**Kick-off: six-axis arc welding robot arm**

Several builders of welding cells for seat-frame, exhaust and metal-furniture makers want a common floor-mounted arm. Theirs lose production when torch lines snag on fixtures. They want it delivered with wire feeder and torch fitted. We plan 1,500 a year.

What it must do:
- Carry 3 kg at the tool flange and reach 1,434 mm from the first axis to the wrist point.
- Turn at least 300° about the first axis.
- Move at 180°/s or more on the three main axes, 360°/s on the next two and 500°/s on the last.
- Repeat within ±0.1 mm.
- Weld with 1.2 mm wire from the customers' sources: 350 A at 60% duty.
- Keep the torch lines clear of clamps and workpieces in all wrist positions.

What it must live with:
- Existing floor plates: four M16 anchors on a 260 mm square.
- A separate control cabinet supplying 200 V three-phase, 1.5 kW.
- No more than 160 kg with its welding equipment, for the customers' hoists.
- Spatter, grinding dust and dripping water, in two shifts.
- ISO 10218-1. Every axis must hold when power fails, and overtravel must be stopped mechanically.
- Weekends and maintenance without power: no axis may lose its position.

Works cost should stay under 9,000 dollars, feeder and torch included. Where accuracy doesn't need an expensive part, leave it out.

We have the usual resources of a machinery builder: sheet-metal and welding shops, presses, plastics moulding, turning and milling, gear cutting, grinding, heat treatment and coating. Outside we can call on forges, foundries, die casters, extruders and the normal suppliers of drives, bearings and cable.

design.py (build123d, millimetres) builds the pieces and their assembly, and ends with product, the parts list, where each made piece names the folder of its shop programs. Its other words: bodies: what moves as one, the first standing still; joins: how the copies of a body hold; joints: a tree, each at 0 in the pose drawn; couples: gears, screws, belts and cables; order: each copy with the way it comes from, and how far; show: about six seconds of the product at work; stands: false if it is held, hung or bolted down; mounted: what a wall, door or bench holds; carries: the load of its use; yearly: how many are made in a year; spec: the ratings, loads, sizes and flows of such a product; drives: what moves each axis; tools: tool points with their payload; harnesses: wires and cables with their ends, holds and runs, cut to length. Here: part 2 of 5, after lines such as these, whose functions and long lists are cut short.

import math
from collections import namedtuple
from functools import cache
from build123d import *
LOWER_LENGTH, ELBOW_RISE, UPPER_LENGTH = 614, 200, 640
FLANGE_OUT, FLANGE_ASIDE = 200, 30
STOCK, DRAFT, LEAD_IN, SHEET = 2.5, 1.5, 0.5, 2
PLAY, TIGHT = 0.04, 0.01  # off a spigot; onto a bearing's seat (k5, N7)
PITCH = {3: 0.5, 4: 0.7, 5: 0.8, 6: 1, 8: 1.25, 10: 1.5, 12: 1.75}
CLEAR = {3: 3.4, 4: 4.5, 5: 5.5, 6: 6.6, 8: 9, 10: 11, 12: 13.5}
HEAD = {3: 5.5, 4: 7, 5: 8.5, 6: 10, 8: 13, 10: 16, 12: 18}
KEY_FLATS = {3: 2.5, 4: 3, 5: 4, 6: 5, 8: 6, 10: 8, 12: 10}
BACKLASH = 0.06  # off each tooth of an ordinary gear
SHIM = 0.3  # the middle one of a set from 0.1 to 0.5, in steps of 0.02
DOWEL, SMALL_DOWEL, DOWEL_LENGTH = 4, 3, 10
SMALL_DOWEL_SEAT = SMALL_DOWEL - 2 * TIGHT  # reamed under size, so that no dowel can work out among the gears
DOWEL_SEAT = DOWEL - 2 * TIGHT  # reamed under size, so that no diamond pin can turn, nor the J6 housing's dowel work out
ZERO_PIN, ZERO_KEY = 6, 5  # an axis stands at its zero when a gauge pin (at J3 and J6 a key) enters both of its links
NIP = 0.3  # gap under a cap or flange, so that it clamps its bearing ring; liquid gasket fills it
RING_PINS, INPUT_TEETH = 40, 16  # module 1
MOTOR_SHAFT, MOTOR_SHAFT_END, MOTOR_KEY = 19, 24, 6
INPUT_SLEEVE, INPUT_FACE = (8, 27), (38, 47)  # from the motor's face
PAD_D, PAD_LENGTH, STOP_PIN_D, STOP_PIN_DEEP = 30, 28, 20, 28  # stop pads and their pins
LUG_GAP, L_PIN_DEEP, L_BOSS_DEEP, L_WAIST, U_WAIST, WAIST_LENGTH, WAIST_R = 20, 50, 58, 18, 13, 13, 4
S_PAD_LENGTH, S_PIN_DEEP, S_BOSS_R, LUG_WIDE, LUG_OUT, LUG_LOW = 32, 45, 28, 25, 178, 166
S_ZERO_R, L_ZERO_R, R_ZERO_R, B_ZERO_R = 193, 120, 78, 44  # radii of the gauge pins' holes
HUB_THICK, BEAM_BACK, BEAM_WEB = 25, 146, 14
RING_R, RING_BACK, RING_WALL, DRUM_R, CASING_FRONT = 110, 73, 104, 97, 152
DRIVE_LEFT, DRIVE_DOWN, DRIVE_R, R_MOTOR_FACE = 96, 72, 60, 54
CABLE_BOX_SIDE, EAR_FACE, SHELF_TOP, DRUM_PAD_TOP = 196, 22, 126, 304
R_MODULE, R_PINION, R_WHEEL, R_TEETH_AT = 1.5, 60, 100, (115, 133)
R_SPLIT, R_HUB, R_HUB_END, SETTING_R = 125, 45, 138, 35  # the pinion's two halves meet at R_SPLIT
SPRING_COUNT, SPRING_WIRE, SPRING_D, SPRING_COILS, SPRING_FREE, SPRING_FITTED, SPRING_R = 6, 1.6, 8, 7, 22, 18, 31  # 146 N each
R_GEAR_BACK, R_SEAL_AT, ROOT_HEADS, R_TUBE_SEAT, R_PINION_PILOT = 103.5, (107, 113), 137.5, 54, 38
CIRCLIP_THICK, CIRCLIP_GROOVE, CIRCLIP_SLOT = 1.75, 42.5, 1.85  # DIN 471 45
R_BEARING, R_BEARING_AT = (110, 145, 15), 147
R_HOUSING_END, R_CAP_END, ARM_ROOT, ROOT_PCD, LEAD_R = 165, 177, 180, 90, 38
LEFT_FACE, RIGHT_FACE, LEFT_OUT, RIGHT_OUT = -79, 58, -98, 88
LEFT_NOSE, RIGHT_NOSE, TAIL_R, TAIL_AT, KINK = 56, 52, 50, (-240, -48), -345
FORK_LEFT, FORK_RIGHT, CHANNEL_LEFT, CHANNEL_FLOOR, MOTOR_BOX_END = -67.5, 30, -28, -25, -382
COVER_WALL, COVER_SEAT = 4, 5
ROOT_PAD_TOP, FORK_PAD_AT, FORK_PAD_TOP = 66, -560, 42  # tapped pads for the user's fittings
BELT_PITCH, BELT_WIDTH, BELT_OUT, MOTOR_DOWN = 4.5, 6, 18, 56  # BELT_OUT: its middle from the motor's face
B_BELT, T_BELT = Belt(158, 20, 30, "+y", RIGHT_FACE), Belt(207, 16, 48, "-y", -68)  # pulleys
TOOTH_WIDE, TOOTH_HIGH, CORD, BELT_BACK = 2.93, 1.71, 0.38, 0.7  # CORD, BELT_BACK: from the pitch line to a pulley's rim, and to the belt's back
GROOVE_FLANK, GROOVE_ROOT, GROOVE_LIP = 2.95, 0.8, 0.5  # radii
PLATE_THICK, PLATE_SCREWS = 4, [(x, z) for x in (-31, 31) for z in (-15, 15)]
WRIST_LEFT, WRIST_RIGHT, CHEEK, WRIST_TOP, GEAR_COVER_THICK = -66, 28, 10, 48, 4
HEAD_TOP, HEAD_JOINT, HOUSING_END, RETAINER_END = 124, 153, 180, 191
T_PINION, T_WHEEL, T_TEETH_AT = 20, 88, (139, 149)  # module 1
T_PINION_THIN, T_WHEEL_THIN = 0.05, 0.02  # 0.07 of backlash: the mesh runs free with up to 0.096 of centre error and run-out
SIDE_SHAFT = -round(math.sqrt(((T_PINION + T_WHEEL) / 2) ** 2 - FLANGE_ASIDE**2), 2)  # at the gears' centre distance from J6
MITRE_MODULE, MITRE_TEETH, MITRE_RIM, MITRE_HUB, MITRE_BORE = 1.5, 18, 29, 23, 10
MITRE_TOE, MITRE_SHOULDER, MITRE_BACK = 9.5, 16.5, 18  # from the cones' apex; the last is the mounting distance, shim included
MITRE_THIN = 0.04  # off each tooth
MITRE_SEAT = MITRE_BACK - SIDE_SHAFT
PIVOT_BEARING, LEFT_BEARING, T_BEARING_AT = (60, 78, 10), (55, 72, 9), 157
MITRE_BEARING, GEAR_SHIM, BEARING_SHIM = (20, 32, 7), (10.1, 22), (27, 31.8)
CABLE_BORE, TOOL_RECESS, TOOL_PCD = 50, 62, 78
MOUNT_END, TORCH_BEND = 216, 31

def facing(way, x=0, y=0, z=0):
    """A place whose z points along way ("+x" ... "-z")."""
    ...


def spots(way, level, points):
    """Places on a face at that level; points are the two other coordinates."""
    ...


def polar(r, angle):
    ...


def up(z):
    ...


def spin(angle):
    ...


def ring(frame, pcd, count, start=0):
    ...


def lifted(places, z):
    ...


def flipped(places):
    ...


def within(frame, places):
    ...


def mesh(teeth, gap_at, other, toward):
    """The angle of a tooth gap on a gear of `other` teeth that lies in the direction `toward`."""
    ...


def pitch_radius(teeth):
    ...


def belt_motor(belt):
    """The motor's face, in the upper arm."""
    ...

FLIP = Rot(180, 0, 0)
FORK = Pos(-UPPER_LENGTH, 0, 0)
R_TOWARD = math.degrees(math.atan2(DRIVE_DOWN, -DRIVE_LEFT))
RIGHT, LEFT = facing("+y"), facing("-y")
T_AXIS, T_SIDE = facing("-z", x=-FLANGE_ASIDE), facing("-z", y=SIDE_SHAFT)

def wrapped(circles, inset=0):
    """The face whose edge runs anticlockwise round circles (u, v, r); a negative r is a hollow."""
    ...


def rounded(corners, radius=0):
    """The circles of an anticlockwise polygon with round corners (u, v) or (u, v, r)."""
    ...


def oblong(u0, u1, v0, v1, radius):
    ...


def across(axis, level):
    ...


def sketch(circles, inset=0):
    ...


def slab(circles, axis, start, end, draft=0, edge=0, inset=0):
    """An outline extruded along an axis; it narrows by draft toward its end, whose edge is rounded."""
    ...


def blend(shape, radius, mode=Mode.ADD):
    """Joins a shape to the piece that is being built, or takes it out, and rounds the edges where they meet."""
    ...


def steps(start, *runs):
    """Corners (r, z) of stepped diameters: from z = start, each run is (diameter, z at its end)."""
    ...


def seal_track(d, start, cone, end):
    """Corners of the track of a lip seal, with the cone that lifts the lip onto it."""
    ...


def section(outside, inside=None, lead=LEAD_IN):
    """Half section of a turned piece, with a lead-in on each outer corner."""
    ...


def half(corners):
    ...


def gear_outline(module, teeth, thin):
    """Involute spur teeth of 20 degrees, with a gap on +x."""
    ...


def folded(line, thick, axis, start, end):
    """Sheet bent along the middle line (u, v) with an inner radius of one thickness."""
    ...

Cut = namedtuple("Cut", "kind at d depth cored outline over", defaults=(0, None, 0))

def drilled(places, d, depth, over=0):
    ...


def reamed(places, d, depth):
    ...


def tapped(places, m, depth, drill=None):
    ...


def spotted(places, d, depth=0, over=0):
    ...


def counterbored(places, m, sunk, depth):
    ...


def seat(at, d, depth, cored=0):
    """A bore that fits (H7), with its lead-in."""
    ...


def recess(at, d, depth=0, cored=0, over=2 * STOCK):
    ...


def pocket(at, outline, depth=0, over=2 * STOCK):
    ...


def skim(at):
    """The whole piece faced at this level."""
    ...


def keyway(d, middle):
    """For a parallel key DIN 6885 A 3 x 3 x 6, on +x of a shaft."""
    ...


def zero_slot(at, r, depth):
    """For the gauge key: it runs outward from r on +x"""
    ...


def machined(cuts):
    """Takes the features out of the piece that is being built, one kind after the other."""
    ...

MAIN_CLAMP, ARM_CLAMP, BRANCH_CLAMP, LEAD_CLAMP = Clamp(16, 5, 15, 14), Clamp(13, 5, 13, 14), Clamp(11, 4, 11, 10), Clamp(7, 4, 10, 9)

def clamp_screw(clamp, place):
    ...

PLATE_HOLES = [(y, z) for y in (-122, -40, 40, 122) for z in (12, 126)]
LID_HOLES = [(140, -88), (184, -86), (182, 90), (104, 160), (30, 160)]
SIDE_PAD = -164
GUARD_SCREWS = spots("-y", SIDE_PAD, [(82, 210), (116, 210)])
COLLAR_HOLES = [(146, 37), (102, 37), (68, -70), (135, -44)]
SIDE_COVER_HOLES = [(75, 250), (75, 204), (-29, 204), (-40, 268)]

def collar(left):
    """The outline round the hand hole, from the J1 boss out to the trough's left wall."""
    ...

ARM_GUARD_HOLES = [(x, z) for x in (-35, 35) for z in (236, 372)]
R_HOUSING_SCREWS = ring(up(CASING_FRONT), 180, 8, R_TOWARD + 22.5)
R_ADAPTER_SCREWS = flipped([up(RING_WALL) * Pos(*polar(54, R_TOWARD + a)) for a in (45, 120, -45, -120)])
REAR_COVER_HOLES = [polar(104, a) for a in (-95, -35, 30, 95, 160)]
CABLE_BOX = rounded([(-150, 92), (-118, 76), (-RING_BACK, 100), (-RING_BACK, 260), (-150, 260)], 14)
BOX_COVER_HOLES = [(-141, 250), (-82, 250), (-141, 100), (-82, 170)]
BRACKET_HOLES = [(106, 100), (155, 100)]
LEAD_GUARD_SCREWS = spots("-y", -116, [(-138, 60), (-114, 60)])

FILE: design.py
# ================================================================ upper arm and its covers
def prong(nose):
    low = TAIL_AT[1] - TAIL_R
    return [(KINK, low + 300, 300), (*TAIL_AT, TAIL_R), (KINK, low + 300, 2 * TAIL_R - 300), (-UPPER_LENGTH, 0, nose)]


def cover_holes(nose):
    """Four screws along each edge and one at the tail; the larger nose has two more."""
    line = wrapped(prong(nose), 6).outer_wire()
    holes = [(TAIL_AT[0] + TAIL_R - 6, TAIL_AT[1])]
    for x in (-300, -400, -495, -585):
        holes += sorted((x, round(p.Y, 1)) for e in line.edges() for p in e.find_intersection_points(Axis((x, 0, 0), (0, 1, 0))))
    return holes + [(polar(nose - 6, a)[0] - UPPER_LENGTH, polar(nose - 6, a)[1]) for a in (135, 215) if nose == LEFT_NOSE]


LEFT_HOLES, RIGHT_HOLES = cover_holes(LEFT_NOSE), cover_holes(RIGHT_NOSE)
ROOT = facing("-x")
ROOT_SCREWS = ring(Pos(), ROOT_PCD, 6, 90)[1:]  # the sixth place is the wrist lead's
LEAD_WAY, R_ZERO, B_ZERO = Pos(0, LEAD_R), spin(-45) * Pos(R_ZERO_R, 0), LEFT * Pos(0, -B_ZERO_R)
# The right J5 bearing locates the wrist both ways, on a shoulder 5 thick; the left one stands in a plain through bore.
UPPER_ARM_CUTS = [
    *skim(facing("-y", y=LEFT_FACE)), *tapped(spots("-y", LEFT_FACE, LEFT_HOLES), 4, 8, 9.5), *seat(FORK * LEFT * up(-LEFT_FACE), LEFT_BEARING[1] - 2 * TIGHT, 13, 62),
    *reamed([FORK * B_ZERO * up(-LEFT_FACE)], ZERO_PIN, 13), *pocket(belt_motor(T_BELT) * up(11), oblong(-42, 42, -25, 25, 9), 11),
    *recess(FORK * RIGHT * up(35), 74, 6, 68), *seat(FORK * RIGHT * up(RIGHT_FACE), PIVOT_BEARING[1], 23, 68),
    *pocket(facing("+y", y=RIGHT_FACE), oblong(-700, -189, -60, 104, 12)), *tapped(spots("+y", RIGHT_FACE, RIGHT_HOLES) + ring(FORK * RIGHT * up(RIGHT_FACE), 86, 6, 30), 4, 9),
    *tapped([belt_motor(b) * Pos(*p) for b in (B_BELT, T_BELT) for p in PLATE_SCREWS], 4, 7.5),
    *skim(ROOT * up(ARM_ROOT) * FLIP), *seat(ROOT * up(ARM_ROOT) * FLIP, 58, 5, CABLE_BORE), *tapped(flipped(within(ROOT * up(ARM_ROOT), ROOT_SCREWS)), 6, 15, 17),
    *drilled([ROOT * up(ARM_ROOT) * LEAD_WAY * FLIP], 12, 26), *reamed([ROOT * up(ARM_ROOT) * R_ZERO * FLIP], ZERO_PIN, 8),
    *tapped([Pos(-203, -7, ROOT_PAD_TOP), *spots("+z", FORK_PAD_TOP, [(FORK_PAD_AT, -50), (FORK_PAD_AT, 42)])], 6, 9)]


def saddle():
    """The back of the upper arm, which flows from its round root down into the prongs."""
    rows = [(-186, -65, 56, -62, 63, 56), (-236, -68, 56, -62, 54, 42), (-300, -70, 56, -62, 41, 28), (-370, -71, 56, -62, 28, 17), (-440, -71, 56, -55, 18, 9), (-480, -71, 56, -50, 13, 6)]
    return Solid.make_loft([across("x", x) * wrapped(oblong(*sizes)).outer_wire() for x, *sizes in rows])


def fork_gap(wall=0):
    return rounded([(-720, FORK_LEFT - wall), (-535, FORK_LEFT - wall, 40), (-460, CHANNEL_LEFT - wall, 40), (MOTOR_BOX_END + wall, CHANNEL_LEFT - wall),
                    (MOTOR_BOX_END + wall, FORK_RIGHT + wall), (-720, FORK_RIGHT + wall)], 5)


def upper_arm_casting():
    with BuildPart() as hollows:  # in the prongs
        add(slab(rounded([(-575, -52), (-400, -80), (-400, -8), (-575, 28)], 10), "y", 70, FORK_RIGHT + 6, draft=DRAFT, edge=3))
        add(slab(rounded([(-505, -65), (-400, -80), (-400, -8), (-505, 14)], 10), "y", -90, -20))
        add(slab(fork_gap(6), "z", -120, 80), mode=Mode.SUBTRACT)
    with BuildPart() as casting:
        add(slab(prong(LEFT_NOSE), "y", 0, LEFT_FACE - STOCK))
        add(slab(prong(RIGHT_NOSE), "y", 0, RIGHT_FACE + STOCK))
        add(saddle())
        add(slab([(0, 0, 66)], "x", STOCK - ARM_ROOT, -ARM_ROOT - 8))
        add(ROOT * R_ZERO * slab([(0, 0, 8), (-26, 0, 13)], "z", ARM_ROOT - STOCK, ARM_ROOT + 7))  # zero lug
        blend(slab(oblong(-212, -194, -16, 16, 5), "z", 50, ROOT_PAD_TOP, draft=DRAFT, edge=2), 2.5)
        add(slab(fork_gap(), "z", -120, 80), mode=Mode.SUBTRACT)
        for sides in ((FORK_LEFT - 6, -41), (FORK_RIGHT + 2, 52)):
            add(slab(oblong(FORK_PAD_AT - 16, FORK_PAD_AT + 16, *sides, 4), "z", FORK_PAD_TOP - 16, FORK_PAD_TOP, draft=DRAFT, edge=2))
        channel = rounded([(-420, CHANNEL_LEFT), (-370, CHANNEL_LEFT, 60), (-236, -44, 10), (-236, 42, 10), (-370, FORK_RIGHT, 60), (-420, FORK_RIGHT)], 8)
        blend(slab(channel, "z", 90, CHANNEL_FLOOR - 1, edge=6), 4, Mode.SUBTRACT)
        add(slab([(0, 0, CABLE_BORE / 2)], "x", -170, -250), mode=Mode.SUBTRACT)
        add(slab(rounded([(-374, -89), (-203, -91, 40), (-203, -31), (-374, -31)], 6), "y", -56, 46), mode=Mode.SUBTRACT)  # motor room
        for belt in (B_BELT, T_BELT):
            add(belt_motor(belt) * slab(oblong(-24, 24, -23, 23, 6), "z", -160, 30), mode=Mode.SUBTRACT)
        add(hollows.part, mode=Mode.SUBTRACT)
        add([slab([(-UPPER_LENGTH, 0, 31)], "y", -90, 0), slab([(-UPPER_LENGTH, 0, 34)], "y", 0, 70)], mode=Mode.SUBTRACT)
    return casting.part


def make_upper_arm():
    with BuildPart() as arm:
        add(upper_arm_casting())
        machined(UPPER_ARM_CUTS)
    return arm.part


Cover = namedtuple("Cover", "nose face out holes")
LEFT_COVER, RIGHT_COVER = Cover(LEFT_NOSE, LEFT_FACE, LEFT_OUT, LEFT_HOLES), Cover(RIGHT_NOSE, RIGHT_FACE, RIGHT_OUT, RIGHT_HOLES)
COVER_STOCK = 1


def cover_bodies(cover):
    """Outside and inside of a belt cover as cast; each screw stands in a notch of the rim."""
    side = math.copysign(1, cover.out)
    rim, line = cover.face - side * COVER_STOCK, wrapped(prong(cover.nose), -10).outer_wire()
    notches = [[(x, z, 5), (*tuple(line.distance_to_with_closest_points((x, z, 0))[1])[:2], 8)] for x, z in cover.holes]
    with BuildPart() as outside:
        add(slab(prong(cover.nose), "y", rim, cover.out, draft=2, edge=10))
        add([slab(n, "y", cover.out + side, cover.face + side * COVER_SEAT, draft=2) for n in notches], mode=Mode.SUBTRACT)
    with BuildPart() as inside:
        add(slab(prong(cover.nose), "y", rim, cover.out - side * COVER_WALL, draft=2, edge=10 - COVER_WALL, inset=COVER_WALL))
        add([slab(n, "y", cover.out, rim - side, draft=2, inset=-COVER_WALL) for n in notches], mode=Mode.SUBTRACT)
    return outside.part, inside.part


def cover_cuts(cover):
    way = "-y" if cover.out > 0 else "+y"
    return [*skim(facing(way, y=cover.face)), *drilled(spots(way, cover.face, cover.holes), CLEAR[4], COVER_SEAT + 1)]


def belt_cover(cover):
    outside, inside = cover_bodies(cover)
    with BuildPart() as shell:
        add(outside)
        add(inside, mode=Mode.SUBTRACT)
        machined(cover_cuts(cover))
    return shell.part


def make_left_cover():
    return belt_cover(LEFT_COVER)


def make_right_cover():
    return belt_cover(RIGHT_COVER)


# ================================================================ wrist
WRIST_HEAD = rounded([(-84, WRIST_LEFT, 28), (24, WRIST_LEFT, 16), (24, 53, 28), (-84, 53, 28)])
HOUSING_HOLES = [(-69, 38), (9, 38), (-68, -46), (17, -22)]
B_HUB_SCREWS = ring(Pos(), 46, 6)
PIVOT_SCREWS = [Pos(*polar(22, a)) for a in (25, 155, 205, 335)]
GEAR_COVER_HOLES = [(-21, SIDE_SHAFT), (21, SIDE_SHAFT)]
T_GREASE, T_OUTLET = facing("-z", 6, -52, -HOUSING_END), facing("-y", -52, WRIST_LEFT + 2.5, -144)
MITRE_GREASE = [(-8, SIDE_SHAFT), (8, SIDE_SHAFT)]  # inlet and outlet in the gear cover
WRIST_RIB = [(-2, WRIST_LEFT + 8, 11)]
WRIST_CUTS = [
    *skim(T_AXIS * up(HEAD_JOINT)), *seat(T_AXIS * up(HEAD_JOINT), 93, 16, 72), *seat(T_AXIS * up(137), 78, 6, 52), *recess(T_AXIS * up(131), 67, 3, 52),
    *recess(T_SIDE * up(HEAD_JOINT), 30, 16), *seat(T_SIDE * up(137), 28 - 2 * TIGHT, 13), *drilled([T_SIDE * up(124)], 18, 100),
    *tapped(spots("-z", -HEAD_JOINT, HOUSING_HOLES), 5, 11),
    *skim(up(WRIST_TOP)), *recess(T_SIDE * FLIP * up(WRIST_TOP), 31, WRIST_TOP + 19.5), *seat(T_SIDE * up(19.5) * FLIP, 24 - 2 * TIGHT, 13), *tapped(spots("+z", WRIST_TOP, GEAR_COVER_HOLES), 4, 10),
    *recess(LEFT * up(-WRIST_LEFT), 66), *seat(LEFT * up(-WRIST_LEFT), 36, -WRIST_LEFT - MITRE_SEAT), *recess(LEFT * up(MITRE_SEAT), 30, MITRE_BACK - 0.1), *tapped(within(LEFT * up(-WRIST_LEFT), PIVOT_SCREWS), 4, 9),
    *spotted([T_OUTLET], 11, over=3), *tapped([T_OUTLET], 6, 9, 25.5), *reamed([B_ZERO * up(-WRIST_LEFT - 1.5)], ZERO_PIN, 5),
    *recess(RIGHT * up(WRIST_RIGHT), 72), *seat(RIGHT * up(WRIST_RIGHT), 24, 4), *tapped(within(RIGHT * up(WRIST_RIGHT), B_HUB_SCREWS), 4, 13)]


def wrist_casting():
    with BuildPart() as casting:
        add(slab(WRIST_HEAD, "z", -HEAD_JOINT - STOCK, -HEAD_TOP, draft=DRAFT, edge=11))
        blend(slab(oblong(-23, 22, WRIST_LEFT + 1.5, -25, 12), "z", -145, 0), 6)
        blend(slab([(0, 0, 31)], "y", WRIST_LEFT - STOCK, -23, edge=6), 6)
        add(slab([(-12, SIDE_SHAFT, 15), (0, SIDE_SHAFT, 20), (12, SIDE_SHAFT, 15), (0, SIDE_SHAFT + 0.5, 20)], "z", 0, WRIST_TOP + STOCK))
        blend(slab([(0, 0, 34), (-30, -130, 6), (8, -130, 6)], "y", WRIST_RIGHT - 0.5, WRIST_RIGHT - CHEEK, edge=3), 6)
        add(slab([(0, 0, 33)], "y", WRIST_RIGHT - 6, WRIST_RIGHT + STOCK))
        add(slab(WRIST_RIB, "z", -HEAD_JOINT - STOCK, 4 - HEAD_TOP, draft=DRAFT, edge=6))
        add([slab([(0, SIDE_SHAFT, 13)], "z", 40, -17, edge=3), slab([(0, 0, 12.5)], "y", -70, SIDE_SHAFT)], mode=Mode.SUBTRACT)
        add(T_AXIS * Solid.revolve(half([(0, 100), (20, 100), (26, HEAD_TOP), (26, 133.5), (36.5, 133.5), (36.5, 160), (0, 160)]), 360, Axis.Z), mode=Mode.SUBTRACT)
    return casting.part


def make_wrist_body():
    with BuildPart() as wrist:
        add(wrist_casting())
        machined(WRIST_CUTS)
    return wrist.part


HOUSING_DOWELS = [(-40, -57), (18, 20)]  # a round dowel places the housing; a diamond pin, relieved toward it, clocks it
DOWEL_LINE = Vector(HOUSING_DOWELS[1]) - Vector(HOUSING_DOWELS[0])
HOUSING_DOWEL, HOUSING_PIN = (Pos(*p, -HEAD_JOINT) * spin(math.degrees(math.atan2(DOWEL_LINE.Y, DOWEL_LINE.X))) * FLIP for p in HOUSING_DOWELS)
RETAINER_SCREWS = ring(Pos(), 93, 4)
WRIST_CUTS += reamed(spots("-z", -HEAD_JOINT, HOUSING_DOWELS), DOWEL_SEAT, 6)
# The dowel holes are reamed in one set-up with the pinion's seat in the wrist body, and with the wheel's seat in the housing.
T_HOUSING_CUTS = [
    *skim(up(-HEAD_JOINT)), *reamed(spots("-z", -HOUSING_END, HOUSING_DOWELS), DOWEL, HOUSING_END - HEAD_JOINT + 1),
    *skim(T_AXIS * up(HOUSING_END)), *seat(T_AXIS * up(HOUSING_END), 78, HOUSING_END - T_BEARING_AT, 68), *recess(T_AXIS * up(T_BEARING_AT), 73, 5, 68),
    *counterbored(spots("-z", -HOUSING_END, HOUSING_HOLES), 5, 6, 28), *tapped(within(T_AXIS * up(HOUSING_END), RETAINER_SCREWS), 4, 9), *tapped([T_GREASE], 6, 9, 28)]


def t_housing_casting():
    with BuildPart() as casting:
        add(slab(WRIST_HEAD, "z", STOCK - HEAD_JOINT, -HOUSING_END - STOCK, draft=1))
        add(slab(WRIST_RIB, "z", STOCK - HEAD_JOINT, -HOUSING_END - STOCK, draft=1))
        add(slab([(-FLANGE_ASIDE, 0, 35.5)], "z", -HOUSING_END - 4, 4 - HEAD_JOINT, draft=2), mode=Mode.SUBTRACT)
    return casting.part


def make_j6_housing():
    with BuildPart() as housing:
        add(t_housing_casting())
        machined(T_HOUSING_CUTS)
    return housing.part


# ================================================================ turned pieces, all about z
# teeth: (module, number, from, to); slot: a broached keyway on +x (width, out to, from, to); thin: what is taken off each tooth; waist: (diameter, from, to), with round ends
Turned = namedtuple("Turned", "section cuts teeth slot thin waist", defaults=((), None, None, BACKLASH, None))


def turned(piece):
    with BuildPart() as part:
        revolve(half(piece.section), Axis.Z)
        if piece.teeth:
            module, teeth, start, end = piece.teeth
            gaps = Face(Wire.make_circle(module * (teeth / 2 + 2)), [gear_outline(module, teeth, piece.thin).outer_wire()])
            extrude(up(start) * gaps, end - start, (0, 0, 1), mode=Mode.SUBTRACT)
        if piece.slot:
            width, out, start, end = piece.slot
            with Locations((out / 2, 0, (start + end) / 2)):
                Box(out, width, end - start, mode=Mode.SUBTRACT)
        if piece.waist:
            d, start, end = piece.waist
            with BuildSketch(Plane.XZ), Locations((d / 2 + WAIST_R, (start + end) / 2)):
                SlotCenterToCenter(end - start, 2 * WAIST_R, rotation=90)
            revolve(axis=Axis.Z, mode=Mode.SUBTRACT)
        machined(piece.cuts)
    return part.part


def tip(module, teeth):
    return module * (teeth + 2) - 0.1


# J1 to J3: keyed to the motor shaft and drawn onto its end by one screw; the cone clears the hob
INPUT_GEAR = Turned(section(steps(INPUT_SLEEVE[0], (30, 21)) + [(9.7, INPUT_SLEEVE[1])] + steps(INPUT_SLEEVE[1], (12.5, INPUT_FACE[0]), (tip(1, INPUT_TEETH), INPUT_FACE[1])),
                            steps(INPUT_SLEEVE[0], (MOTOR_SHAFT, MOTOR_SHAFT_END), (CLEAR[6], INPUT_FACE[1]))),
                    teeth=(1, INPUT_TEETH, *INPUT_FACE), slot=(MOTOR_KEY, 12.3, INPUT_SLEEVE[0], MOTOR_SHAFT_END - 2))

# J1 to J3: pressed into its link; the head keeps the pad on. Pin and pad are renewed after a hit at speed
S_STOP_PIN, STOP_PIN, U_STOP_PIN = (
    Turned(section(steps(-deep, (STOP_PIN_D + 0.05, pad), (STOP_PIN_D + 3, pad + 2))), waist=waist)
    for deep, pad, waist in ((S_PIN_DEEP, S_PAD_LENGTH, None), (L_PIN_DEEP, PAD_LENGTH, (L_WAIST, 0, WAIST_LENGTH)), (STOP_PIN_DEEP, PAD_LENGTH, (U_WAIST, 0, WAIST_LENGTH))))

# J4; z runs forward from J3
R_BEARING_END = R_BEARING_AT + R_BEARING[2]
R_CAP_SCREWS, R_FLANGE_SCREWS = ring(Pos(), 156, 8, 22.5), ring(Pos(), ROOT_PCD, 6)
ROOT_DOWEL = Pos(0, -56, ARM_ROOT)
UPPER_ARM_CUTS += reamed([ROOT * ROOT_DOWEL * FLIP], DOWEL, 6)
WHEEL_CLAMP = up(R_GEAR_BACK) * Pos(35, 0) * FLIP
R_HOUSING = Turned(section(steps(141, (161.9, CASING_FRONT), (2 * DRUM_R, R_HOUSING_END)), steps(141, (134, R_BEARING_AT), (R_BEARING[1], R_HOUSING_END))),
                   [*counterbored(lifted(R_HOUSING_SCREWS, R_HOUSING_END - CASING_FRONT), 5, 5.5, 14), *tapped(lifted(R_CAP_SCREWS, R_HOUSING_END), 4, 8.5, 10)])
R_CAP = Turned(section(steps(R_BEARING_END, (R_BEARING[1] - PLAY, R_HOUSING_END + NIP), (170, R_CAP_END)), steps(R_BEARING_END, (134, 170), (142, R_CAP_END))),
               [*counterbored(lifted(R_CAP_SCREWS, R_CAP_END), 4, 3, 12.5), *reamed([up(R_CAP_END) * R_ZERO], ZERO_PIN, 7)])
R_LIGHTENING = flipped(ring(up(R_GEAR_BACK), 82, 6))[1:]  # between the arm's screws, but for the lead clamp's place
R_GEAR = Turned(section(seal_track(110, R_GEAR_BACK, 6, R_TEETH_AT[0]) + steps(R_TEETH_AT[0], (tip(R_MODULE, R_WHEEL), R_TEETH_AT[1]), (119, R_BEARING_AT), (R_BEARING[0] + TIGHT, 159)),
                        steps(R_GEAR_BACK, (R_TUBE_SEAT, 126), (60, 159))),
                [*counterbored(flipped(lifted(ROOT_SCREWS, R_GEAR_BACK)), 6, ROOT_HEADS - R_GEAR_BACK, 56), *drilled([up(R_GEAR_BACK) * LEAD_WAY * FLIP], 12, 56),
                 *drilled(R_LIGHTENING, 17, 36), *tapped([clamp_screw(LEAD_CLAMP, WHEEL_CLAMP)], 4, 9), *tapped(lifted(R_FLANGE_SCREWS, 159), 5, 12)], (R_MODULE, R_WHEEL, *R_TEETH_AT))
R_FLANGE = Turned(section(steps(159 + NIP, (R_BEARING[0] - PLAY, R_BEARING_END), (119, 164)) + seal_track(130, 164, 6.5, ARM_ROOT) + steps(ARM_ROOT, (58 - PLAY, ARM_ROOT + 4)),
                          steps(159 + NIP, (CABLE_BORE, ARM_ROOT + 4))),
                  [*counterbored(lifted(R_FLANGE_SCREWS, ARM_ROOT), 5, 6, 22), *drilled(lifted(ROOT_SCREWS, ARM_ROOT), CLEAR[6], 22), *drilled([up(ARM_ROOT) * LEAD_WAY], 12, 22),
                   *reamed([ROOT_DOWEL], DOWEL, 6)])
R_TUBE_FROM, R_TUBE_TO = 66, 124  # its keyway turns the torch cable's swivel with the arm
R_TUBE = Turned(section(steps(R_TUBE_FROM, (56, R_GEAR_BACK), (R_TUBE_SEAT + 0.1, R_TUBE_TO)), steps(R_TUBE_FROM, (42, R_TUBE_TO))), slot=(6, 25, R_TUBE_FROM, R_TUBE_TO))
R_UNIT_FLANGE, R_UNIT_END = (84, 92), 118
R_UNIT_SCREWS, R_PINION_SCREWS, R_MOTOR_SCREWS = ring(Pos(), 71, 6), ring(Pos(), 27, 6), flipped(ring(up(R_MOTOR_FACE), 70, 4, 45))
# The teeth of the J4 gears and of the J6 output gear are hobbed and induction-hardened; their flanks are not ground
# The pinion is a scissor gear: six springs turn its halves against both flanks of the wheel, with 45 N m at the arm.
# Weight and a start to full speed with the rated load ask 31 N m, so the mesh has no play at work.
# A 4 mm setting pin keeps the teeth in line while the drive goes in, and is drawn out through a grease port
SCISSOR_TURN = math.degrees(2 * BACKLASH / (R_MODULE * R_PINION / 2))
SPRING_PLACES, SETTING_HOLE = [up(R_SPLIT) * spin((k + 0.5) * 360 / SPRING_COUNT) * Pos(SPRING_R, 0) for k in range(SPRING_COUNT)], Pos(-SETTING_R, 0, R_SPLIT)
SPRING_POCKET = oblong(-SPRING_D / 2 - 1.5, SPRING_D / 2 + 1.5, -SPRING_FITTED / 2 - 1, SPRING_FITTED / 2, 1.6)  # a spring bears on one end only
R_PINION_HEADS = R_UNIT_END + 6.5


def spring_pockets(places):
    return [cut for p in places for cut in pocket(p, SPRING_POCKET, SPRING_D / 2 + 0.1, 0)]

R_DRIVE_GEAR = Turned(section(steps(R_TEETH_AT[0], (tip(R_MODULE, R_PINION), R_SPLIT), (R_HUB - PLAY, R_TEETH_AT[1]), (CIRCLIP_GROOVE, R_TEETH_AT[1] + CIRCLIP_SLOT), (R_HUB - PLAY, R_HUB_END)),
                              steps(R_TEETH_AT[0], (R_PINION_PILOT, R_UNIT_END), (14, R_HUB_END)), 0.3),
                      [*counterbored(lifted(R_PINION_SCREWS, R_HUB_END), 5, R_HUB_END - R_PINION_HEADS, 23), *spring_pockets(SPRING_PLACES), *reamed([SETTING_HOLE], DOWEL, 11)],
                      (R_MODULE, R_PINION, R_TEETH_AT[0], R_SPLIT))
R_SCISSOR_GEAR = Turned(section(steps(R_SPLIT, (tip(R_MODULE, R_PINION), R_TEETH_AT[1])), steps(R_SPLIT, (R_HUB, R_TEETH_AT[1]))),
                        [*spring_pockets(flipped(within(spin(SCISSOR_TURN), SPRING_PLACES))), *reamed([SETTING_HOLE * FLIP], DOWEL, 9)], (R_MODULE, R_PINION, R_SPLIT, R_TEETH_AT[1]))
R_FLUTES = flipped([Pos(*polar(54, R_TOWARD + a), 72) for a in (-120, -82, -45, 0, 45, 82, 120)])
R_ADAPTER = Turned(section(steps(R_MOTOR_FACE, (84, 72), (94, 94), (118, RING_WALL), (96 - PLAY, 110)), steps(R_MOTOR_FACE, (50, 62), (54, R_UNIT_FLANGE[0]), (79, 110))),
                   [*tapped(R_MOTOR_SCREWS, 5, 12), *drilled(lifted(R_ADAPTER_SCREWS, 10), CLEAR[5], 11), *tapped(lifted(R_UNIT_SCREWS, R_UNIT_FLANGE[0]), 4, 9.5),
                    *[cut for p in R_FLUTES for cut in recess(p, 21, 22, over=0)]])

# J5 on the right prong; z runs outward from the middle
B_BEARING_AT, B_HUB_END, B_SPLINE, B_INPUT_BEARING, B_RING_END, B_CAP_HEADS, B_CAP_END = 35, 47, (55, 61), 62, 65, 66.5, 70.3
FLEX_PILOT, FLEX_BOSS, SPLINE_D, GENERATOR_HUB, B_END_PLAY = 20, 3, 70, 18, 0.2
# Eight M4 at 5.8 kN hold the flexspline with 60 N m of friction when greased, and a diamond pin keeps its zero beyond that.
# The pilot alone centres it: the pin's lands face along the screws' circle, and the flexspline's other pin hole stays empty.
FLEX_PLACES = ring(Pos(), 26, 10)
B_FLEX_DOWELS, B_FLEX_SCREWS = FLEX_PLACES[::5], FLEX_PLACES[1:5] + FLEX_PLACES[6:]
B_FLEX_PIN, DIAMOND_SHANK = B_FLEX_DOWELS[0] * up(B_HUB_END), DOWEL_LENGTH - FLEX_BOSS
B_SPLINE_SCREWS, SPLINE_DOWEL = ring(Pos(), 62, 12), Pos(*polar(31, 15), B_SPLINE[0])
B_GREASE = ring(up(B_CAP_END), 62, 2, 105)  # inlet and outlet stand clear of pulley and belt
B_GREASE_WAYS = flipped(ring(up(B_SPLINE[1]), 58, 2, 105))  # they lead in over the circular spline
B_HUB = Turned(section(steps(WRIST_RIGHT - 3, (24 - PLAY, WRIST_RIGHT), (PIVOT_BEARING[0] + TIGHT, 45), (65, B_HUB_END), (FLEX_PILOT - TIGHT, B_HUB_END + 2.5)),
                       steps(WRIST_RIGHT - 3, (0, 39), (13, 41 - B_END_PLAY), (16, B_HUB_END + 2.5))),
               [*counterbored(lifted(B_HUB_SCREWS, B_HUB_END), 4, 7.5, 20), *tapped(lifted(B_FLEX_SCREWS, B_HUB_END), 4, 8.5),
                *reamed([B_FLEX_PIN], DOWEL_SEAT, DIAMOND_SHANK + 0.1)])
# Each spacer is faced to suit its bearing, so that the inner ring is nipped against the wrist.
B_SPACER = Turned(section(steps(WRIST_RIGHT, (65.5, B_BEARING_AT)), steps(WRIST_RIGHT, (PIVOT_BEARING[0] + 0.2, B_BEARING_AT)), 0.3))
# The housing is an open ring. Its spigot (k5 in the arm's H7) and the spline's seat are ground in one holding, which centres the spline within 0.02.
# Spline, flexspline and generator go in from outside and are meshed in view; the cap comes last, and slides over its bearing.
B_HOUSING = Turned(section(steps(45, (PIVOT_BEARING[1] + TIGHT, RIGHT_FACE + NIP), (94, 63), (76, B_RING_END)), steps(45, (71, 48), (54, B_SPLINE[0]), (SPLINE_D, B_RING_END))),
                   [*drilled(ring(up(63), 86, 6, 30), CLEAR[4], 6), *tapped(lifted(B_SPLINE_SCREWS, B_SPLINE[0]), 3, 8.5), *reamed([SPLINE_DOWEL], SMALL_DOWEL_SEAT, 8),
                    *tapped(ring(up(63), 86, 2), 4, 6.5)])  # two jacking threads draw it out
B_CAP = Turned(section(steps(B_SPLINE[1], (SPLINE_D - TIGHT, B_RING_END + NIP), (76, B_CAP_END)), steps(B_SPLINE[1], (54, B_INPUT_BEARING), (28, 69), (23, B_CAP_END))),
               [*counterbored(lifted(B_SPLINE_SCREWS, B_CAP_END), 3, B_CAP_END - B_CAP_HEADS, 10), *tapped(B_GREASE, 5, 8.5, 10), *spotted(B_GREASE_WAYS, 9, 2.5)])
B_SHAFT = Turned(section(steps(41, (8 + TIGHT / 2, 46), (10.5, 52), (GENERATOR_HUB, 54), (15 + TIGHT, 68.8), (10 - TIGHT, 76.8)), lead=0.3),
                 [*tapped([up(76.8)], 4, 11), *keyway(15, 58), *keyway(10, 73)])

# J6 input on the left prong
T_INPUT_END, LEFT_BEARING_AT = MITRE_SEAT + 2 * MITRE_BEARING[2], 69
# The two outer rings stand between a shoulder of the wrist body and the pivot's lip, shimmed to no end play.
# A shim behind each mitre gear sets its mounting distance, for 0.08 of backlash; the teeth's thrust keeps the side shaft on its upper washer.
PIVOT = Turned(section(steps(MITRE_SEAT + NIP, (36 - PLAY, -WRIST_LEFT), (LEFT_BEARING[0] + TIGHT, 78), (60, 80)), steps(MITRE_SEAT + NIP, (MITRE_BEARING[1], T_INPUT_END + SHIM), (25.5, 80))),
               counterbored(lifted(PIVOT_SCREWS, 80), 4, 5, 15))
PIVOT_SPACER = Turned(section(steps(-WRIST_LEFT, (60.5, LEFT_BEARING_AT)), steps(-WRIST_LEFT, (LEFT_BEARING[0] + 0.2, LEFT_BEARING_AT)), 0.3))
T_INPUT_SHAFT = Turned(section(steps(MITRE_TOE - SIDE_SHAFT + 0.2, (10 - TIGHT, MITRE_SEAT), (20 + TIGHT, T_INPUT_END), (10 - TIGHT, 85.8)), lead=0.3),
                       [*tapped([up(85.8), up(MITRE_TOE - SIDE_SHAFT + 0.2) * FLIP], 4, 10.5), *keyway(10, 59), *keyway(10, 81.5)])
PINION_AT = (138.6, 150)  # 0.2 of end play between thrust washers at their lower limit, 1.45
UPPER_RACE, LOWER_RACE = SIDE_RACEWAYS = (12 - TIGHT, MITRE_BACK, 36), (15 - TIGHT, 121, PINION_AT[0])  # diameter, from, to
T_SIDE_SHAFT = Turned(section(steps(MITRE_TOE + 0.2, (10 - TIGHT, MITRE_BACK), UPPER_RACE[::2], (13, LOWER_RACE[1]), LOWER_RACE[::2], (tip(1, T_PINION), PINION_AT[1])), lead=0.3),
                      [*tapped([up(MITRE_TOE + 0.2) * FLIP], 4, 10.5), *keyway(10, 14)], (1, T_PINION, *PINION_AT), thin=T_PINION_THIN)

# J6 output; z runs from J5 to the flange
T_BEARING_END = T_BEARING_AT + 2 * PIVOT_BEARING[2]
SIDE_SHAFT_TURN = 180 / MITRE_TEETH
T_WHEEL_TURN = mesh(T_PINION, SIDE_SHAFT_TURN, T_WHEEL, math.degrees(math.atan2(SIDE_SHAFT, -FLANGE_ASIDE))) % (360 / T_WHEEL)
T_FLANGE_SCREWS, TOOL_SCREWS, SENSOR_SCREWS = ring(Pos(), 55, 8), ring(Pos(), TOOL_PCD, 6, 30), ring(Pos(), 60, 4, 45)
GEAR_DOWEL, TOOL_DOWEL, SENSOR_DOWEL, T_ZERO = Pos(*polar(27.5, 22.5), 173), Pos(TOOL_PCD / 2, 0, FLANGE_OUT), Pos(30, 0, MOUNT_END), spin(60)
T_GEAR = Turned(section(seal_track(65, 129, 4.5, T_TEETH_AT[0]) + steps(T_TEETH_AT[0], (tip(1, T_WHEEL), T_TEETH_AT[1]), (65, T_BEARING_AT), (PIVOT_BEARING[0] + TIGHT, 173)),
                        steps(129, (CABLE_BORE, 173)), 0.3),
                [*tapped(lifted(T_FLANGE_SCREWS, 173), 3, 8), *reamed([GEAR_DOWEL], SMALL_DOWEL_SEAT, 6)], (1, T_WHEEL, *T_TEETH_AT), thin=T_WHEEL_THIN)
# Tool face: recess 62 H7, six M4 and a pin hole 4 H7 on 78, bore 50
T_FLANGE = Turned(section(steps(173 + NIP, (PIVOT_BEARING[0] - PLAY, T_BEARING_END), (65, 178)) + seal_track(70, 179, 5, RETAINER_END + 1) + steps(RETAINER_END + 1, (88, FLANGE_OUT)),
                          steps(173 + NIP, (CABLE_BORE, 183), (TOOL_RECESS, FLANGE_OUT)), 0.3),
                  [*drilled(within(spin(T_WHEEL_TURN) * up(183), T_FLANGE_SCREWS), 3.2, 11), *tapped(lifted(TOOL_SCREWS, FLANGE_OUT), 4, 9.5),
                   *reamed([spin(T_WHEEL_TURN) * GEAR_DOWEL * up(10)], SMALL_DOWEL, 10.5), *reamed([TOOL_DOWEL], DOWEL, 9), *zero_slot(T_ZERO * up(FLANGE_OUT), 38.5, 8.5)])
T_RETAINER = Turned(section(steps(T_BEARING_END, (78 - PLAY, HOUSING_END + NIP), (104, RETAINER_END)), steps(T_BEARING_END, (73, 185), (82, RETAINER_END))),
                    [*counterbored(lifted(RETAINER_SCREWS, RETAINER_END), 4, 6, 12), *zero_slot(T_ZERO * up(RETAINER_END), 45, 2)])
# The mount's bore centres the shock sensor; a diamond pin, relieved toward the axis, clocks it
TORCH_MOUNT = Turned(section(steps(FLANGE_OUT - 5, (TOOL_RECESS - PLAY, FLANGE_OUT), (88, FLANGE_OUT + 6), (69, MOUNT_END)), steps(FLANGE_OUT - 5, (44, MOUNT_END))),
                     [*drilled(lifted(TOOL_SCREWS, FLANGE_OUT + 6), CLEAR[4], 7), *tapped(lifted(SENSOR_SCREWS, MOUNT_END), 4, 10),
                      *reamed([TOOL_DOWEL * up(6)], DOWEL, 7), *reamed([SENSOR_DOWEL], DOWEL_SEAT, 6)])

# Pulleys; the small ones count from the motor's face
HUB_SLOT, SMALL_SLOT = (3, 6.4), (2, 5)
PULLEY_FACE = BELT_WIDTH + 1
PULLEY_END = BELT_OUT + PULLEY_FACE / 2
DISC_THICK = 3
DISC_END = PULLEY_END + DISC_THICK
B_WEB, T_WEB, PULLEY_RIM, DISH_WALL, DISH_PLAY = 77, 86, 6, 1.5, 0.1


def rim(teeth):
    return 2 * (pitch_radius(teeth) - CORD)


def grooves(teeth, top):
    """Each has two flanks, a round root, and a round lip on either side."""
    pitch = pitch_radius(teeth)
    with BuildSketch() as air:
        with Locations((pitch + 1, 0)):
            Rectangle(2 * GROOVE_FLANK, 0.9 * BELT_PITCH)
        Circle(rim(teeth) / 2, mode=Mode.SUBTRACT)
    with BuildSketch() as groove:
        for side, mode in ((1, Mode.ADD), (-1, Mode.INTERSECT)):
            with Locations((pitch, side * TOOTH_WIDE / 2)):
                Circle(GROOVE_FLANK, mode=mode)
        add(air.sketch)
        fillet([v for v in groove.vertices() if GROOVE_ROOT < abs(v.Y) < TOOTH_WIDE / 2 + 0.1], GROOVE_LIP)
        fillet(groove.vertices().sort_by(Axis.X)[0], GROOVE_ROOT)
    return [Cut("groove", up(top) * spin(k * 360 / teeth), 0, PULLEY_FACE, outline=groove.face()) for k in range(teeth)]


def small_pulley(teeth):
    low = PULLEY_END - PULLEY_FACE
    return Turned(section(steps(4, (16, low - 1.2), (rim(teeth) + 4, low), (rim(teeth), PULLEY_END)), steps(4, (8, PULLEY_END)), 0.3), grooves(teeth, PULLEY_END), slot=(*SMALL_SLOT, 4, PULLEY_END))


def large_pulley(belt, hub, start, web):
    end, d = abs(belt.seat) + PULLEY_END, rim(belt.large)
    return Turned(section(steps(start, (hub, end - PULLEY_FACE - 1), (d + 4, end - PULLEY_FACE), (d, end)), steps(start, (10, web), (round(d - 2 * PULLEY_RIM), end)), 0.3),
                  grooves(belt.large, end), slot=(*HUB_SLOT, start, web))


def outer_flange(belt, web):
    """It goes on after the belt; its dish sits on the large pulley's web, under the central screw"""
    face, d = abs(belt.seat) + PULLEY_END + DISH_PLAY, rim(belt.large)
    dish, end = round(d - 2 * PULLEY_RIM), face + DISH_WALL
    return Turned(section(steps(web, (dish - DISH_PLAY, face), (round(d + 4), end)), steps(web, (CLEAR[4], web + DISH_WALL), (dish - 2 * DISH_WALL, end)), 0.3))


def end_disc(d):
    """Held by a countersunk screw ISO 10642 M3."""
    return Turned(section(steps(PULLEY_END, (d, DISC_END)), [(1.7, PULLEY_END), (1.7, DISC_END - 1.7), (3.4, DISC_END)], 0.3))


B_MOTOR_PULLEY, T_MOTOR_PULLEY = small_pulley(B_BELT.small), small_pulley(T_BELT.small)
B_PULLEY, T_PULLEY = large_pulley(B_BELT, 18.5, 69, B_WEB), large_pulley(T_BELT, 23, T_INPUT_END, T_WEB)
B_OUTER_FLANGE, T_OUTER_FLANGE = outer_flange(B_BELT, B_WEB), outer_flange(T_BELT, T_WEB)
PULLEY_FLANGE, FLYWHEEL = end_disc(32), end_disc(40)


def make_input_gear():
    return turned(INPUT_GEAR)


def make_stop_pin():
    return turned(STOP_PIN)


def make_j1_stop_pin():
    return turned(S_STOP_PIN)


def make_j3_stop_pin():
    return turned(U_STOP_PIN)


def make_j4_bearing_housing():
    return turned(R_HOUSING)


def make_j4_bearing_cap():
    return turned(R_CAP)


def make_j4_output_gear():
    return turned(R_GEAR)


def make_j4_flange():
    return turned(R_FLANGE)


def make_j4_tube():
    return turned(R_TUBE)


def make_j4_drive_gear():
    return turned(R_DRIVE_GEAR)


def make_j4_scissor_gear():
    return turned(R_SCISSOR_GEAR)


def make_j4_gear_spring():
    with BuildPart() as spring:
        with BuildSketch():
            Circle(SPRING_D / 2)
            Circle(SPRING_D / 2 - SPRING_WIRE, mode=Mode.SUBTRACT)
        extrude(amount=SPRING_FITTED)
    return spring.part


def make_j4_motor_housing():
    return turned(R_ADAPTER)


def make_j5_hub():
    return turned(B_HUB)


def make_j5_spacer():
    return turned(B_SPACER)


def make_pivot_spacer():
    return turned(PIVOT_SPACER)


def make_j5_housing():
    return turned(B_HOUSING)


def make_j5_cap():
    return turned(B_CAP)


def make_j5_input_shaft():
    return turned(B_SHAFT)


def make_wrist_pivot():
    return turned(PIVOT)


def make_j6_input_shaft():
    return turned(T_INPUT_SHAFT)


def make_j6_side_shaft():
    return turned(T_SIDE_SHAFT)


def make_j6_output_gear():
    return turned(T_GEAR)


def make_tool_flange():
    return turned(T_FLANGE)


def make_j6_retainer():
    return turned(T_RETAINER)


def make_torch_mount():
    return turned(TORCH_MOUNT)


def make_j5_motor_pulley():
    return turned(B_MOTOR_PULLEY)


def make_j6_motor_pulley():
    return turned(T_MOTOR_PULLEY)


def make_j5_pulley():
    return turned(B_PULLEY)


def make_j6_pulley():
    return turned(T_PULLEY)


def make_j5_outer_flange():
    return turned(B_OUTER_FLANGE)


def make_j6_outer_flange():
    return turned(T_OUTER_FLANGE)


def make_pulley_flange():
    return turned(PULLEY_FLANGE)


def make_flywheel():
    return turned(FLYWHEEL)


def mitre_cone(height):
    """The angle from the axis, in radians, at so many modules above the pitch cone."""
    return math.pi / 4 + math.atan(height * math.sqrt(2) / MITRE_TEETH)


def mitre_flank(height, side):
    """Where a flank of the gap on +x crosses z = 1: a spherical involute of 20 degrees, radial below its base cone."""
    base = math.asin(math.sin(mitre_cone(0)) * math.cos(math.radians(20)))

    def involute(cone):
        roll = math.acos(min(math.cos(cone) / math.cos(base), 1))
        return roll / math.sin(base) - math.atan(math.tan(roll) / math.sin(base))

    spread = (math.pi / 2 + MITRE_THIN / MITRE_MODULE) / MITRE_TEETH + involute(mitre_cone(height)) - involute(mitre_cone(0))
    return Vector(*polar(math.tan(mitre_cone(height)), side * math.degrees(spread)), 1)


MITRE_FACE = math.tan(mitre_cone(1))
MITRE_BLANK = Turned(section([(MITRE_TOE * MITRE_FACE, MITRE_TOE), *steps(MITRE_RIM / 2 / MITRE_FACE, (MITRE_RIM, MITRE_SHOULDER), (MITRE_HUB, MITRE_BACK - SHIM))],
                             steps(MITRE_TOE, (MITRE_BORE, MITRE_BACK - SHIM)), 0.3), slot=(*HUB_SLOT, MITRE_TOE, MITRE_BACK - SHIM))


def mitre_gap():
    """At z = 1: one flank from the working depth out past the tip, and the full round root."""
    flank = Edge.make_spline([mitre_flank(k / 4, 1) for k in range(-4, 6)])
    return flank, Edge.make_tangent_arc(flank @ 0, -(flank % 0), mitre_flank(-1, -1))


def make_mitre_gear():
    """Straight bevel teeth on a 45 degree cone whose apex is the origin"""
    flank, root = mitre_gap()
    other = flank.mirror(Plane.XZ)
    outline = Wire([other, root, flank, Edge.make_line(flank @ 1, other @ 1)])
    gap = Solid.make_loft([scale(outline, z, about=(0, 0, 0)).wire() for z in (MITRE_TOE - 1, MITRE_BACK)], ruled=True)
    with BuildPart() as gear:
        add(turned(MITRE_BLANK))
        with PolarLocations(0, MITRE_TEETH, 180 / MITRE_TEETH):
            add(gap, mode=Mode.SUBTRACT)
    return gear.part


# ================================================================ sheet pieces
def plate(outline, holes, thick=SHEET, windows=()):
    """A flat piece on z = 0; holes are (diameter, points), windows are outlines."""
    with BuildPart() as part:
        with BuildSketch():
            add(sketch(outline))
            for window in windows:
                add(sketch(window), mode=Mode.SUBTRACT)
            for d, points in holes:
                with Locations(*points):
                    Circle(d / 2, mode=Mode.SUBTRACT)
        extrude(amount=thick, dir=(0, 0, 1))
    return part.part


PANEL_THICK = 4
SOCKETS = [(-84, 69), (-26, 69)]  # cut-out 35 x 65 and holes 32 x 83 of a size 10B housing
SOCKET_HOLES = [(y + a, z + b) for y, z in SOCKETS for a in (-16, 16) for b in (-41.5, 41.5)]
PLATE_EARTH = (-55, 100)  # on a spot that is left bare
HATCH = oblong(14, 112, 24, 114, 6)
HATCH_HOLES = [(y, z) for y in (21, 105) for z in (31, 107)]
BOARD_AT, BOARD_SIZE, BOARD_CORNER, BOARD_HOLES, BOARD_THICK, SPACER = (63, 86), (60, 26), 2, [(-25, 0), (25, 0)], 1.6, 8
BATTERY_AT, BATTERY_HOLES = (63, 50), [(-29, 0), (29, 0)]


def make_connector_plate():
    windows = [oblong(y - 17.5, y + 17.5, z - 32.5, z + 32.5, 2) for y, z in SOCKETS] + [oblong(27, 99, 33, 105, 5)]
    return plate(oblong(-130, 130, 4, 134, 6), [(CLEAR[5], PLATE_HOLES), (4, [*SOCKET_HOLES, *HATCH_HOLES, PLATE_EARTH])], PANEL_THICK, windows)


def make_battery_plate():
    studs = [(at[0] + y, at[1] + z) for at, holes in ((BOARD_AT, BOARD_HOLES), (BATTERY_AT, BATTERY_HOLES)) for y, z in holes]
    return plate(HATCH, [(CLEAR[4], HATCH_HOLES), (CLEAR[3], studs)])


def make_trough_lid():
    outline = rounded([(132, -99, 4), (191, -99, 22), (213, 0, 200), (191, 100, 30), (112, 171, 30), (20, 171, 4), (20, 78, 4), (132, 78, 16)])
    return plate(outline, [(CLEAR[5], LID_HOLES)])


def make_hand_hole_cover():
    """It shuts the base's wiring room, and holds the grommet down"""
    return plate(collar(-90), [(CLEAR[4], COLLAR_HOLES)])


def make_side_cover():
    outline = rounded([(82, 186, 3), (82, 261, 3), (56, 261, 10), (-20, 326, 14), (-79, 277, 14), (-33, 186, 8)])
    return plate(outline, [(CLEAR[5], SIDE_COVER_HOLES)])


def make_cable_box_cover():
    return plate(CABLE_BOX, [(CLEAR[4], BOX_COVER_HOLES)])


def make_ring_cover():
    return plate([(0, 0, RING_R)], [(CLEAR[4], REAR_COVER_HOLES), (58, [(0, 0)]), (2 * DRIVE_R + 2, [(-DRIVE_LEFT, -DRIVE_DOWN)])])


def make_gear_cover():
    return plate([(-21, SIDE_SHAFT, 6), (0, SIDE_SHAFT - 1, 19), (21, SIDE_SHAFT, 6), (0, SIDE_SHAFT + 1, 19)], [(CLEAR[4], GEAR_COVER_HOLES), (5, MITRE_GREASE)], GEAR_COVER_THICK)


SMALL_MOTOR_HOLES = [polar(23, a) for a in (45, 225)]


def make_motor_plate():
    """It slides on its slots to tension the belt"""
    slots = [[(x - 1.5, z, 2.25), (x + 1.5, z, 2.25)] for x, z in PLATE_SCREWS]
    return plate(oblong(-39, 39, -22, 22, 6), [(30.2, [(0, 0)]), (4, SMALL_MOTOR_HOLES)], PLATE_THICK, slots)


# line: the middle of the sheet, seen along axis from start to end
Bent = namedtuple("Bent", "line thick axis start end")
CABLE_GUARD = Bent([(SIDE_PAD - 2, 198), (SIDE_PAD - 2, 298), (-141, 324), (-48, 324)], 4, "x", 70, 128)
ARM_GUARD = Bent([(-44, BEAM_BACK + 1), (-24, BEAM_BACK + 1), (-16, BEAM_BACK + 24), (16, BEAM_BACK + 24), (24, BEAM_BACK + 1), (44, BEAM_BACK + 1)], SHEET, "z", 224, 384)
LEAD_GUARD = Bent([(-117.5, 68), (-117.5, 6), (-72, 6)], 3, "x", -134, -100)
LEAD_GUARD_HOLES = spotted(LEAD_GUARD_SCREWS, CLEAR[4], 1, 4) + spotted([Pos(-107, -94, 8)], 6, 4)  # the last takes a cable tie
BRACKET_THICK = 5
FEEDER_BRACKET = Bent([(y - BRACKET_THICK / 2, z - BRACKET_THICK / 2) for y, z in ((EAR_FACE, 16), (EAR_FACE, SHELF_TOP), (-42, SHELF_TOP))], BRACKET_THICK, "x", 44, 244)
FEEDER_HOLES, SPARE_HOLES = [(x, y) for x in (60, 150) for y in (-33, -3)], [(x, 85) for x in (126, 170)]
# The feeder's frame is live: it stands on a laminate plate, and its screws pass the bracket in insulating bushes
INSULATOR, INSULATOR_THICK, INSULATOR_AT = (140, 70), 2, (111, -10)
BUSH_HOLE, BUSH_BORE, BUSH_NECK, BUSH_COLLAR, WASHER = 8, 6.2, (7.5, 6.5), (14, 3), (6.4, 12, 1.6)  # the washer is ISO 7089 M6
FEEDER_SOLE = SHELF_TOP + INSULATOR_THICK
BUSH_PLACES = spots("-z", SHELF_TOP - BRACKET_THICK, FEEDER_HOLES)


def bent(piece, holes, outline=None):
    with BuildPart() as part:
        add(folded(*piece))
        if outline:
            add(slab(outline, "y", -200, 200), mode=Mode.INTERSECT)
        machined(holes)
    return part.part


def make_cable_guard():
    return bent(CABLE_GUARD, spotted(GUARD_SCREWS, CLEAR[6], 1, 5))


def make_arm_guard():
    return bent(ARM_GUARD, spotted(spots("+y", BEAM_BACK, ARM_GUARD_HOLES), 6, 1, 3))


def make_lead_guard():
    """It widens toward its screws."""
    outline = rounded([(LEAD_GUARD.start, -10), (-90, -10), (-90, 80), (-149, 80), (-149, 46, 30), (LEAD_GUARD.start, 16, 6)], 2)
    return bent(LEAD_GUARD._replace(start=-160), LEAD_GUARD_HOLES, outline)


def make_feeder_bracket():
    lip = SHELF_TOP - 3 * BRACKET_THICK
    gusset = rounded([(30, lip), (76, lip, 4), (86, 16, 8), (112, 16, 20), (182, 58, 20), (210, lip, 4), (260, lip), (260, 150), (30, 150)], 2)
    web = spotted(spots("-y", EAR_FACE, BRACKET_HOLES), CLEAR[10], 1, 6) + spotted(spots("-y", EAR_FACE, SPARE_HOLES), CLEAR[6], 1, 6)
    return bent(FEEDER_BRACKET, web + spotted(spots("+z", SHELF_TOP, FEEDER_HOLES), BUSH_HOLE, 6, 1), gusset)


def make_feeder_insulator():
    with BuildPart() as insulator:
        with BuildSketch():
            with Locations(INSULATOR_AT):
                Rectangle(*INSULATOR)
            with Locations(*FEEDER_HOLES):
                Circle(BUSH_HOLE / 2, mode=Mode.SUBTRACT)
        extrude(amount=INSULATOR_THICK)
    return insulator.part


def make_battery_board():
    (w, h) = BOARD_SIZE
    return plate(oblong(-w / 2, w / 2, -h / 2, h / 2, BOARD_CORNER), [(3.2, BOARD_HOLES)], BOARD_THICK)


# ================================================================ bought parts
def revolved(outside, inside=None, holes=(), lead=LEAD_IN):
    return turned(Turned(section(outside, inside, lead), holes))


def threads(cuts):
    return [{"male": False, "d": c.d, "pitch": PITCH[c.d], "from": list(c.at.position), "to": list((c.at * up(-c.depth)).position)} for c in cuts if c.kind == "tap"]


@cache
def screw(kind, m, length):
    r, nose = m / 2, min(0.12 * m, 0.6)
    head = {"ISO4762": [(r, 0), (HEAD[m] / 2, 0), (HEAD[m] / 2, 0.9 * m), (0.45 * HEAD[m], m)],
            "ISO10642": [(r, -0.62 * m), (1.12 * m, 0)], "plug": [(r, 0)],
            "collar": [(r, 0), (6.5, 0), (6.5, 1), (3.8, 1), (3, 2.3), (1.8, 3)]}[kind]
    top, flats = head[-1][1], KEY_FLATS[m] if kind == "ISO4762" else 0.55 * m
    with BuildPart() as part:
        revolve(half([(0, -length), (r - nose, -length), (r, nose - length), *head, (0, top)]), Axis.Z)
        with BuildSketch(Plane.XY.offset(top)):
            RegularPolygon(flats / 2, 6, major_radius=False)
        extrude(amount=-0.45 * m, mode=Mode.SUBTRACT)
    return part.part


@cache
def outer_ring(bore, outside, width):
    return revolved(steps(0, (outside, width)), steps(0, (bore + 0.325 * (outside - bore) + 0.1, width)), lead=0.3)


@cache
def inner_ring(bore, outside, width):
    return revolved(steps(0, (bore + 0.325 * (outside - bore), width)), steps(0, (bore, width)), lead=0.3)


@cache
def sealed_outer_ring(bore, outside, width):
    """With its rolling elements and seals, which stand back from the faces."""
    land, track = outside - 0.325 * (outside - bore), bore + 0.325 * (outside - bore) + 0.1
    return revolved(steps(0, (outside, width)), steps(0, (land, 0.6), (track, width - 0.6), (land, width)), lead=0.3)


@cache
def sleeve(bore, outside, width):
    return revolved(steps(0, (outside, width)), steps(0, (bore, width)), lead=0.3)
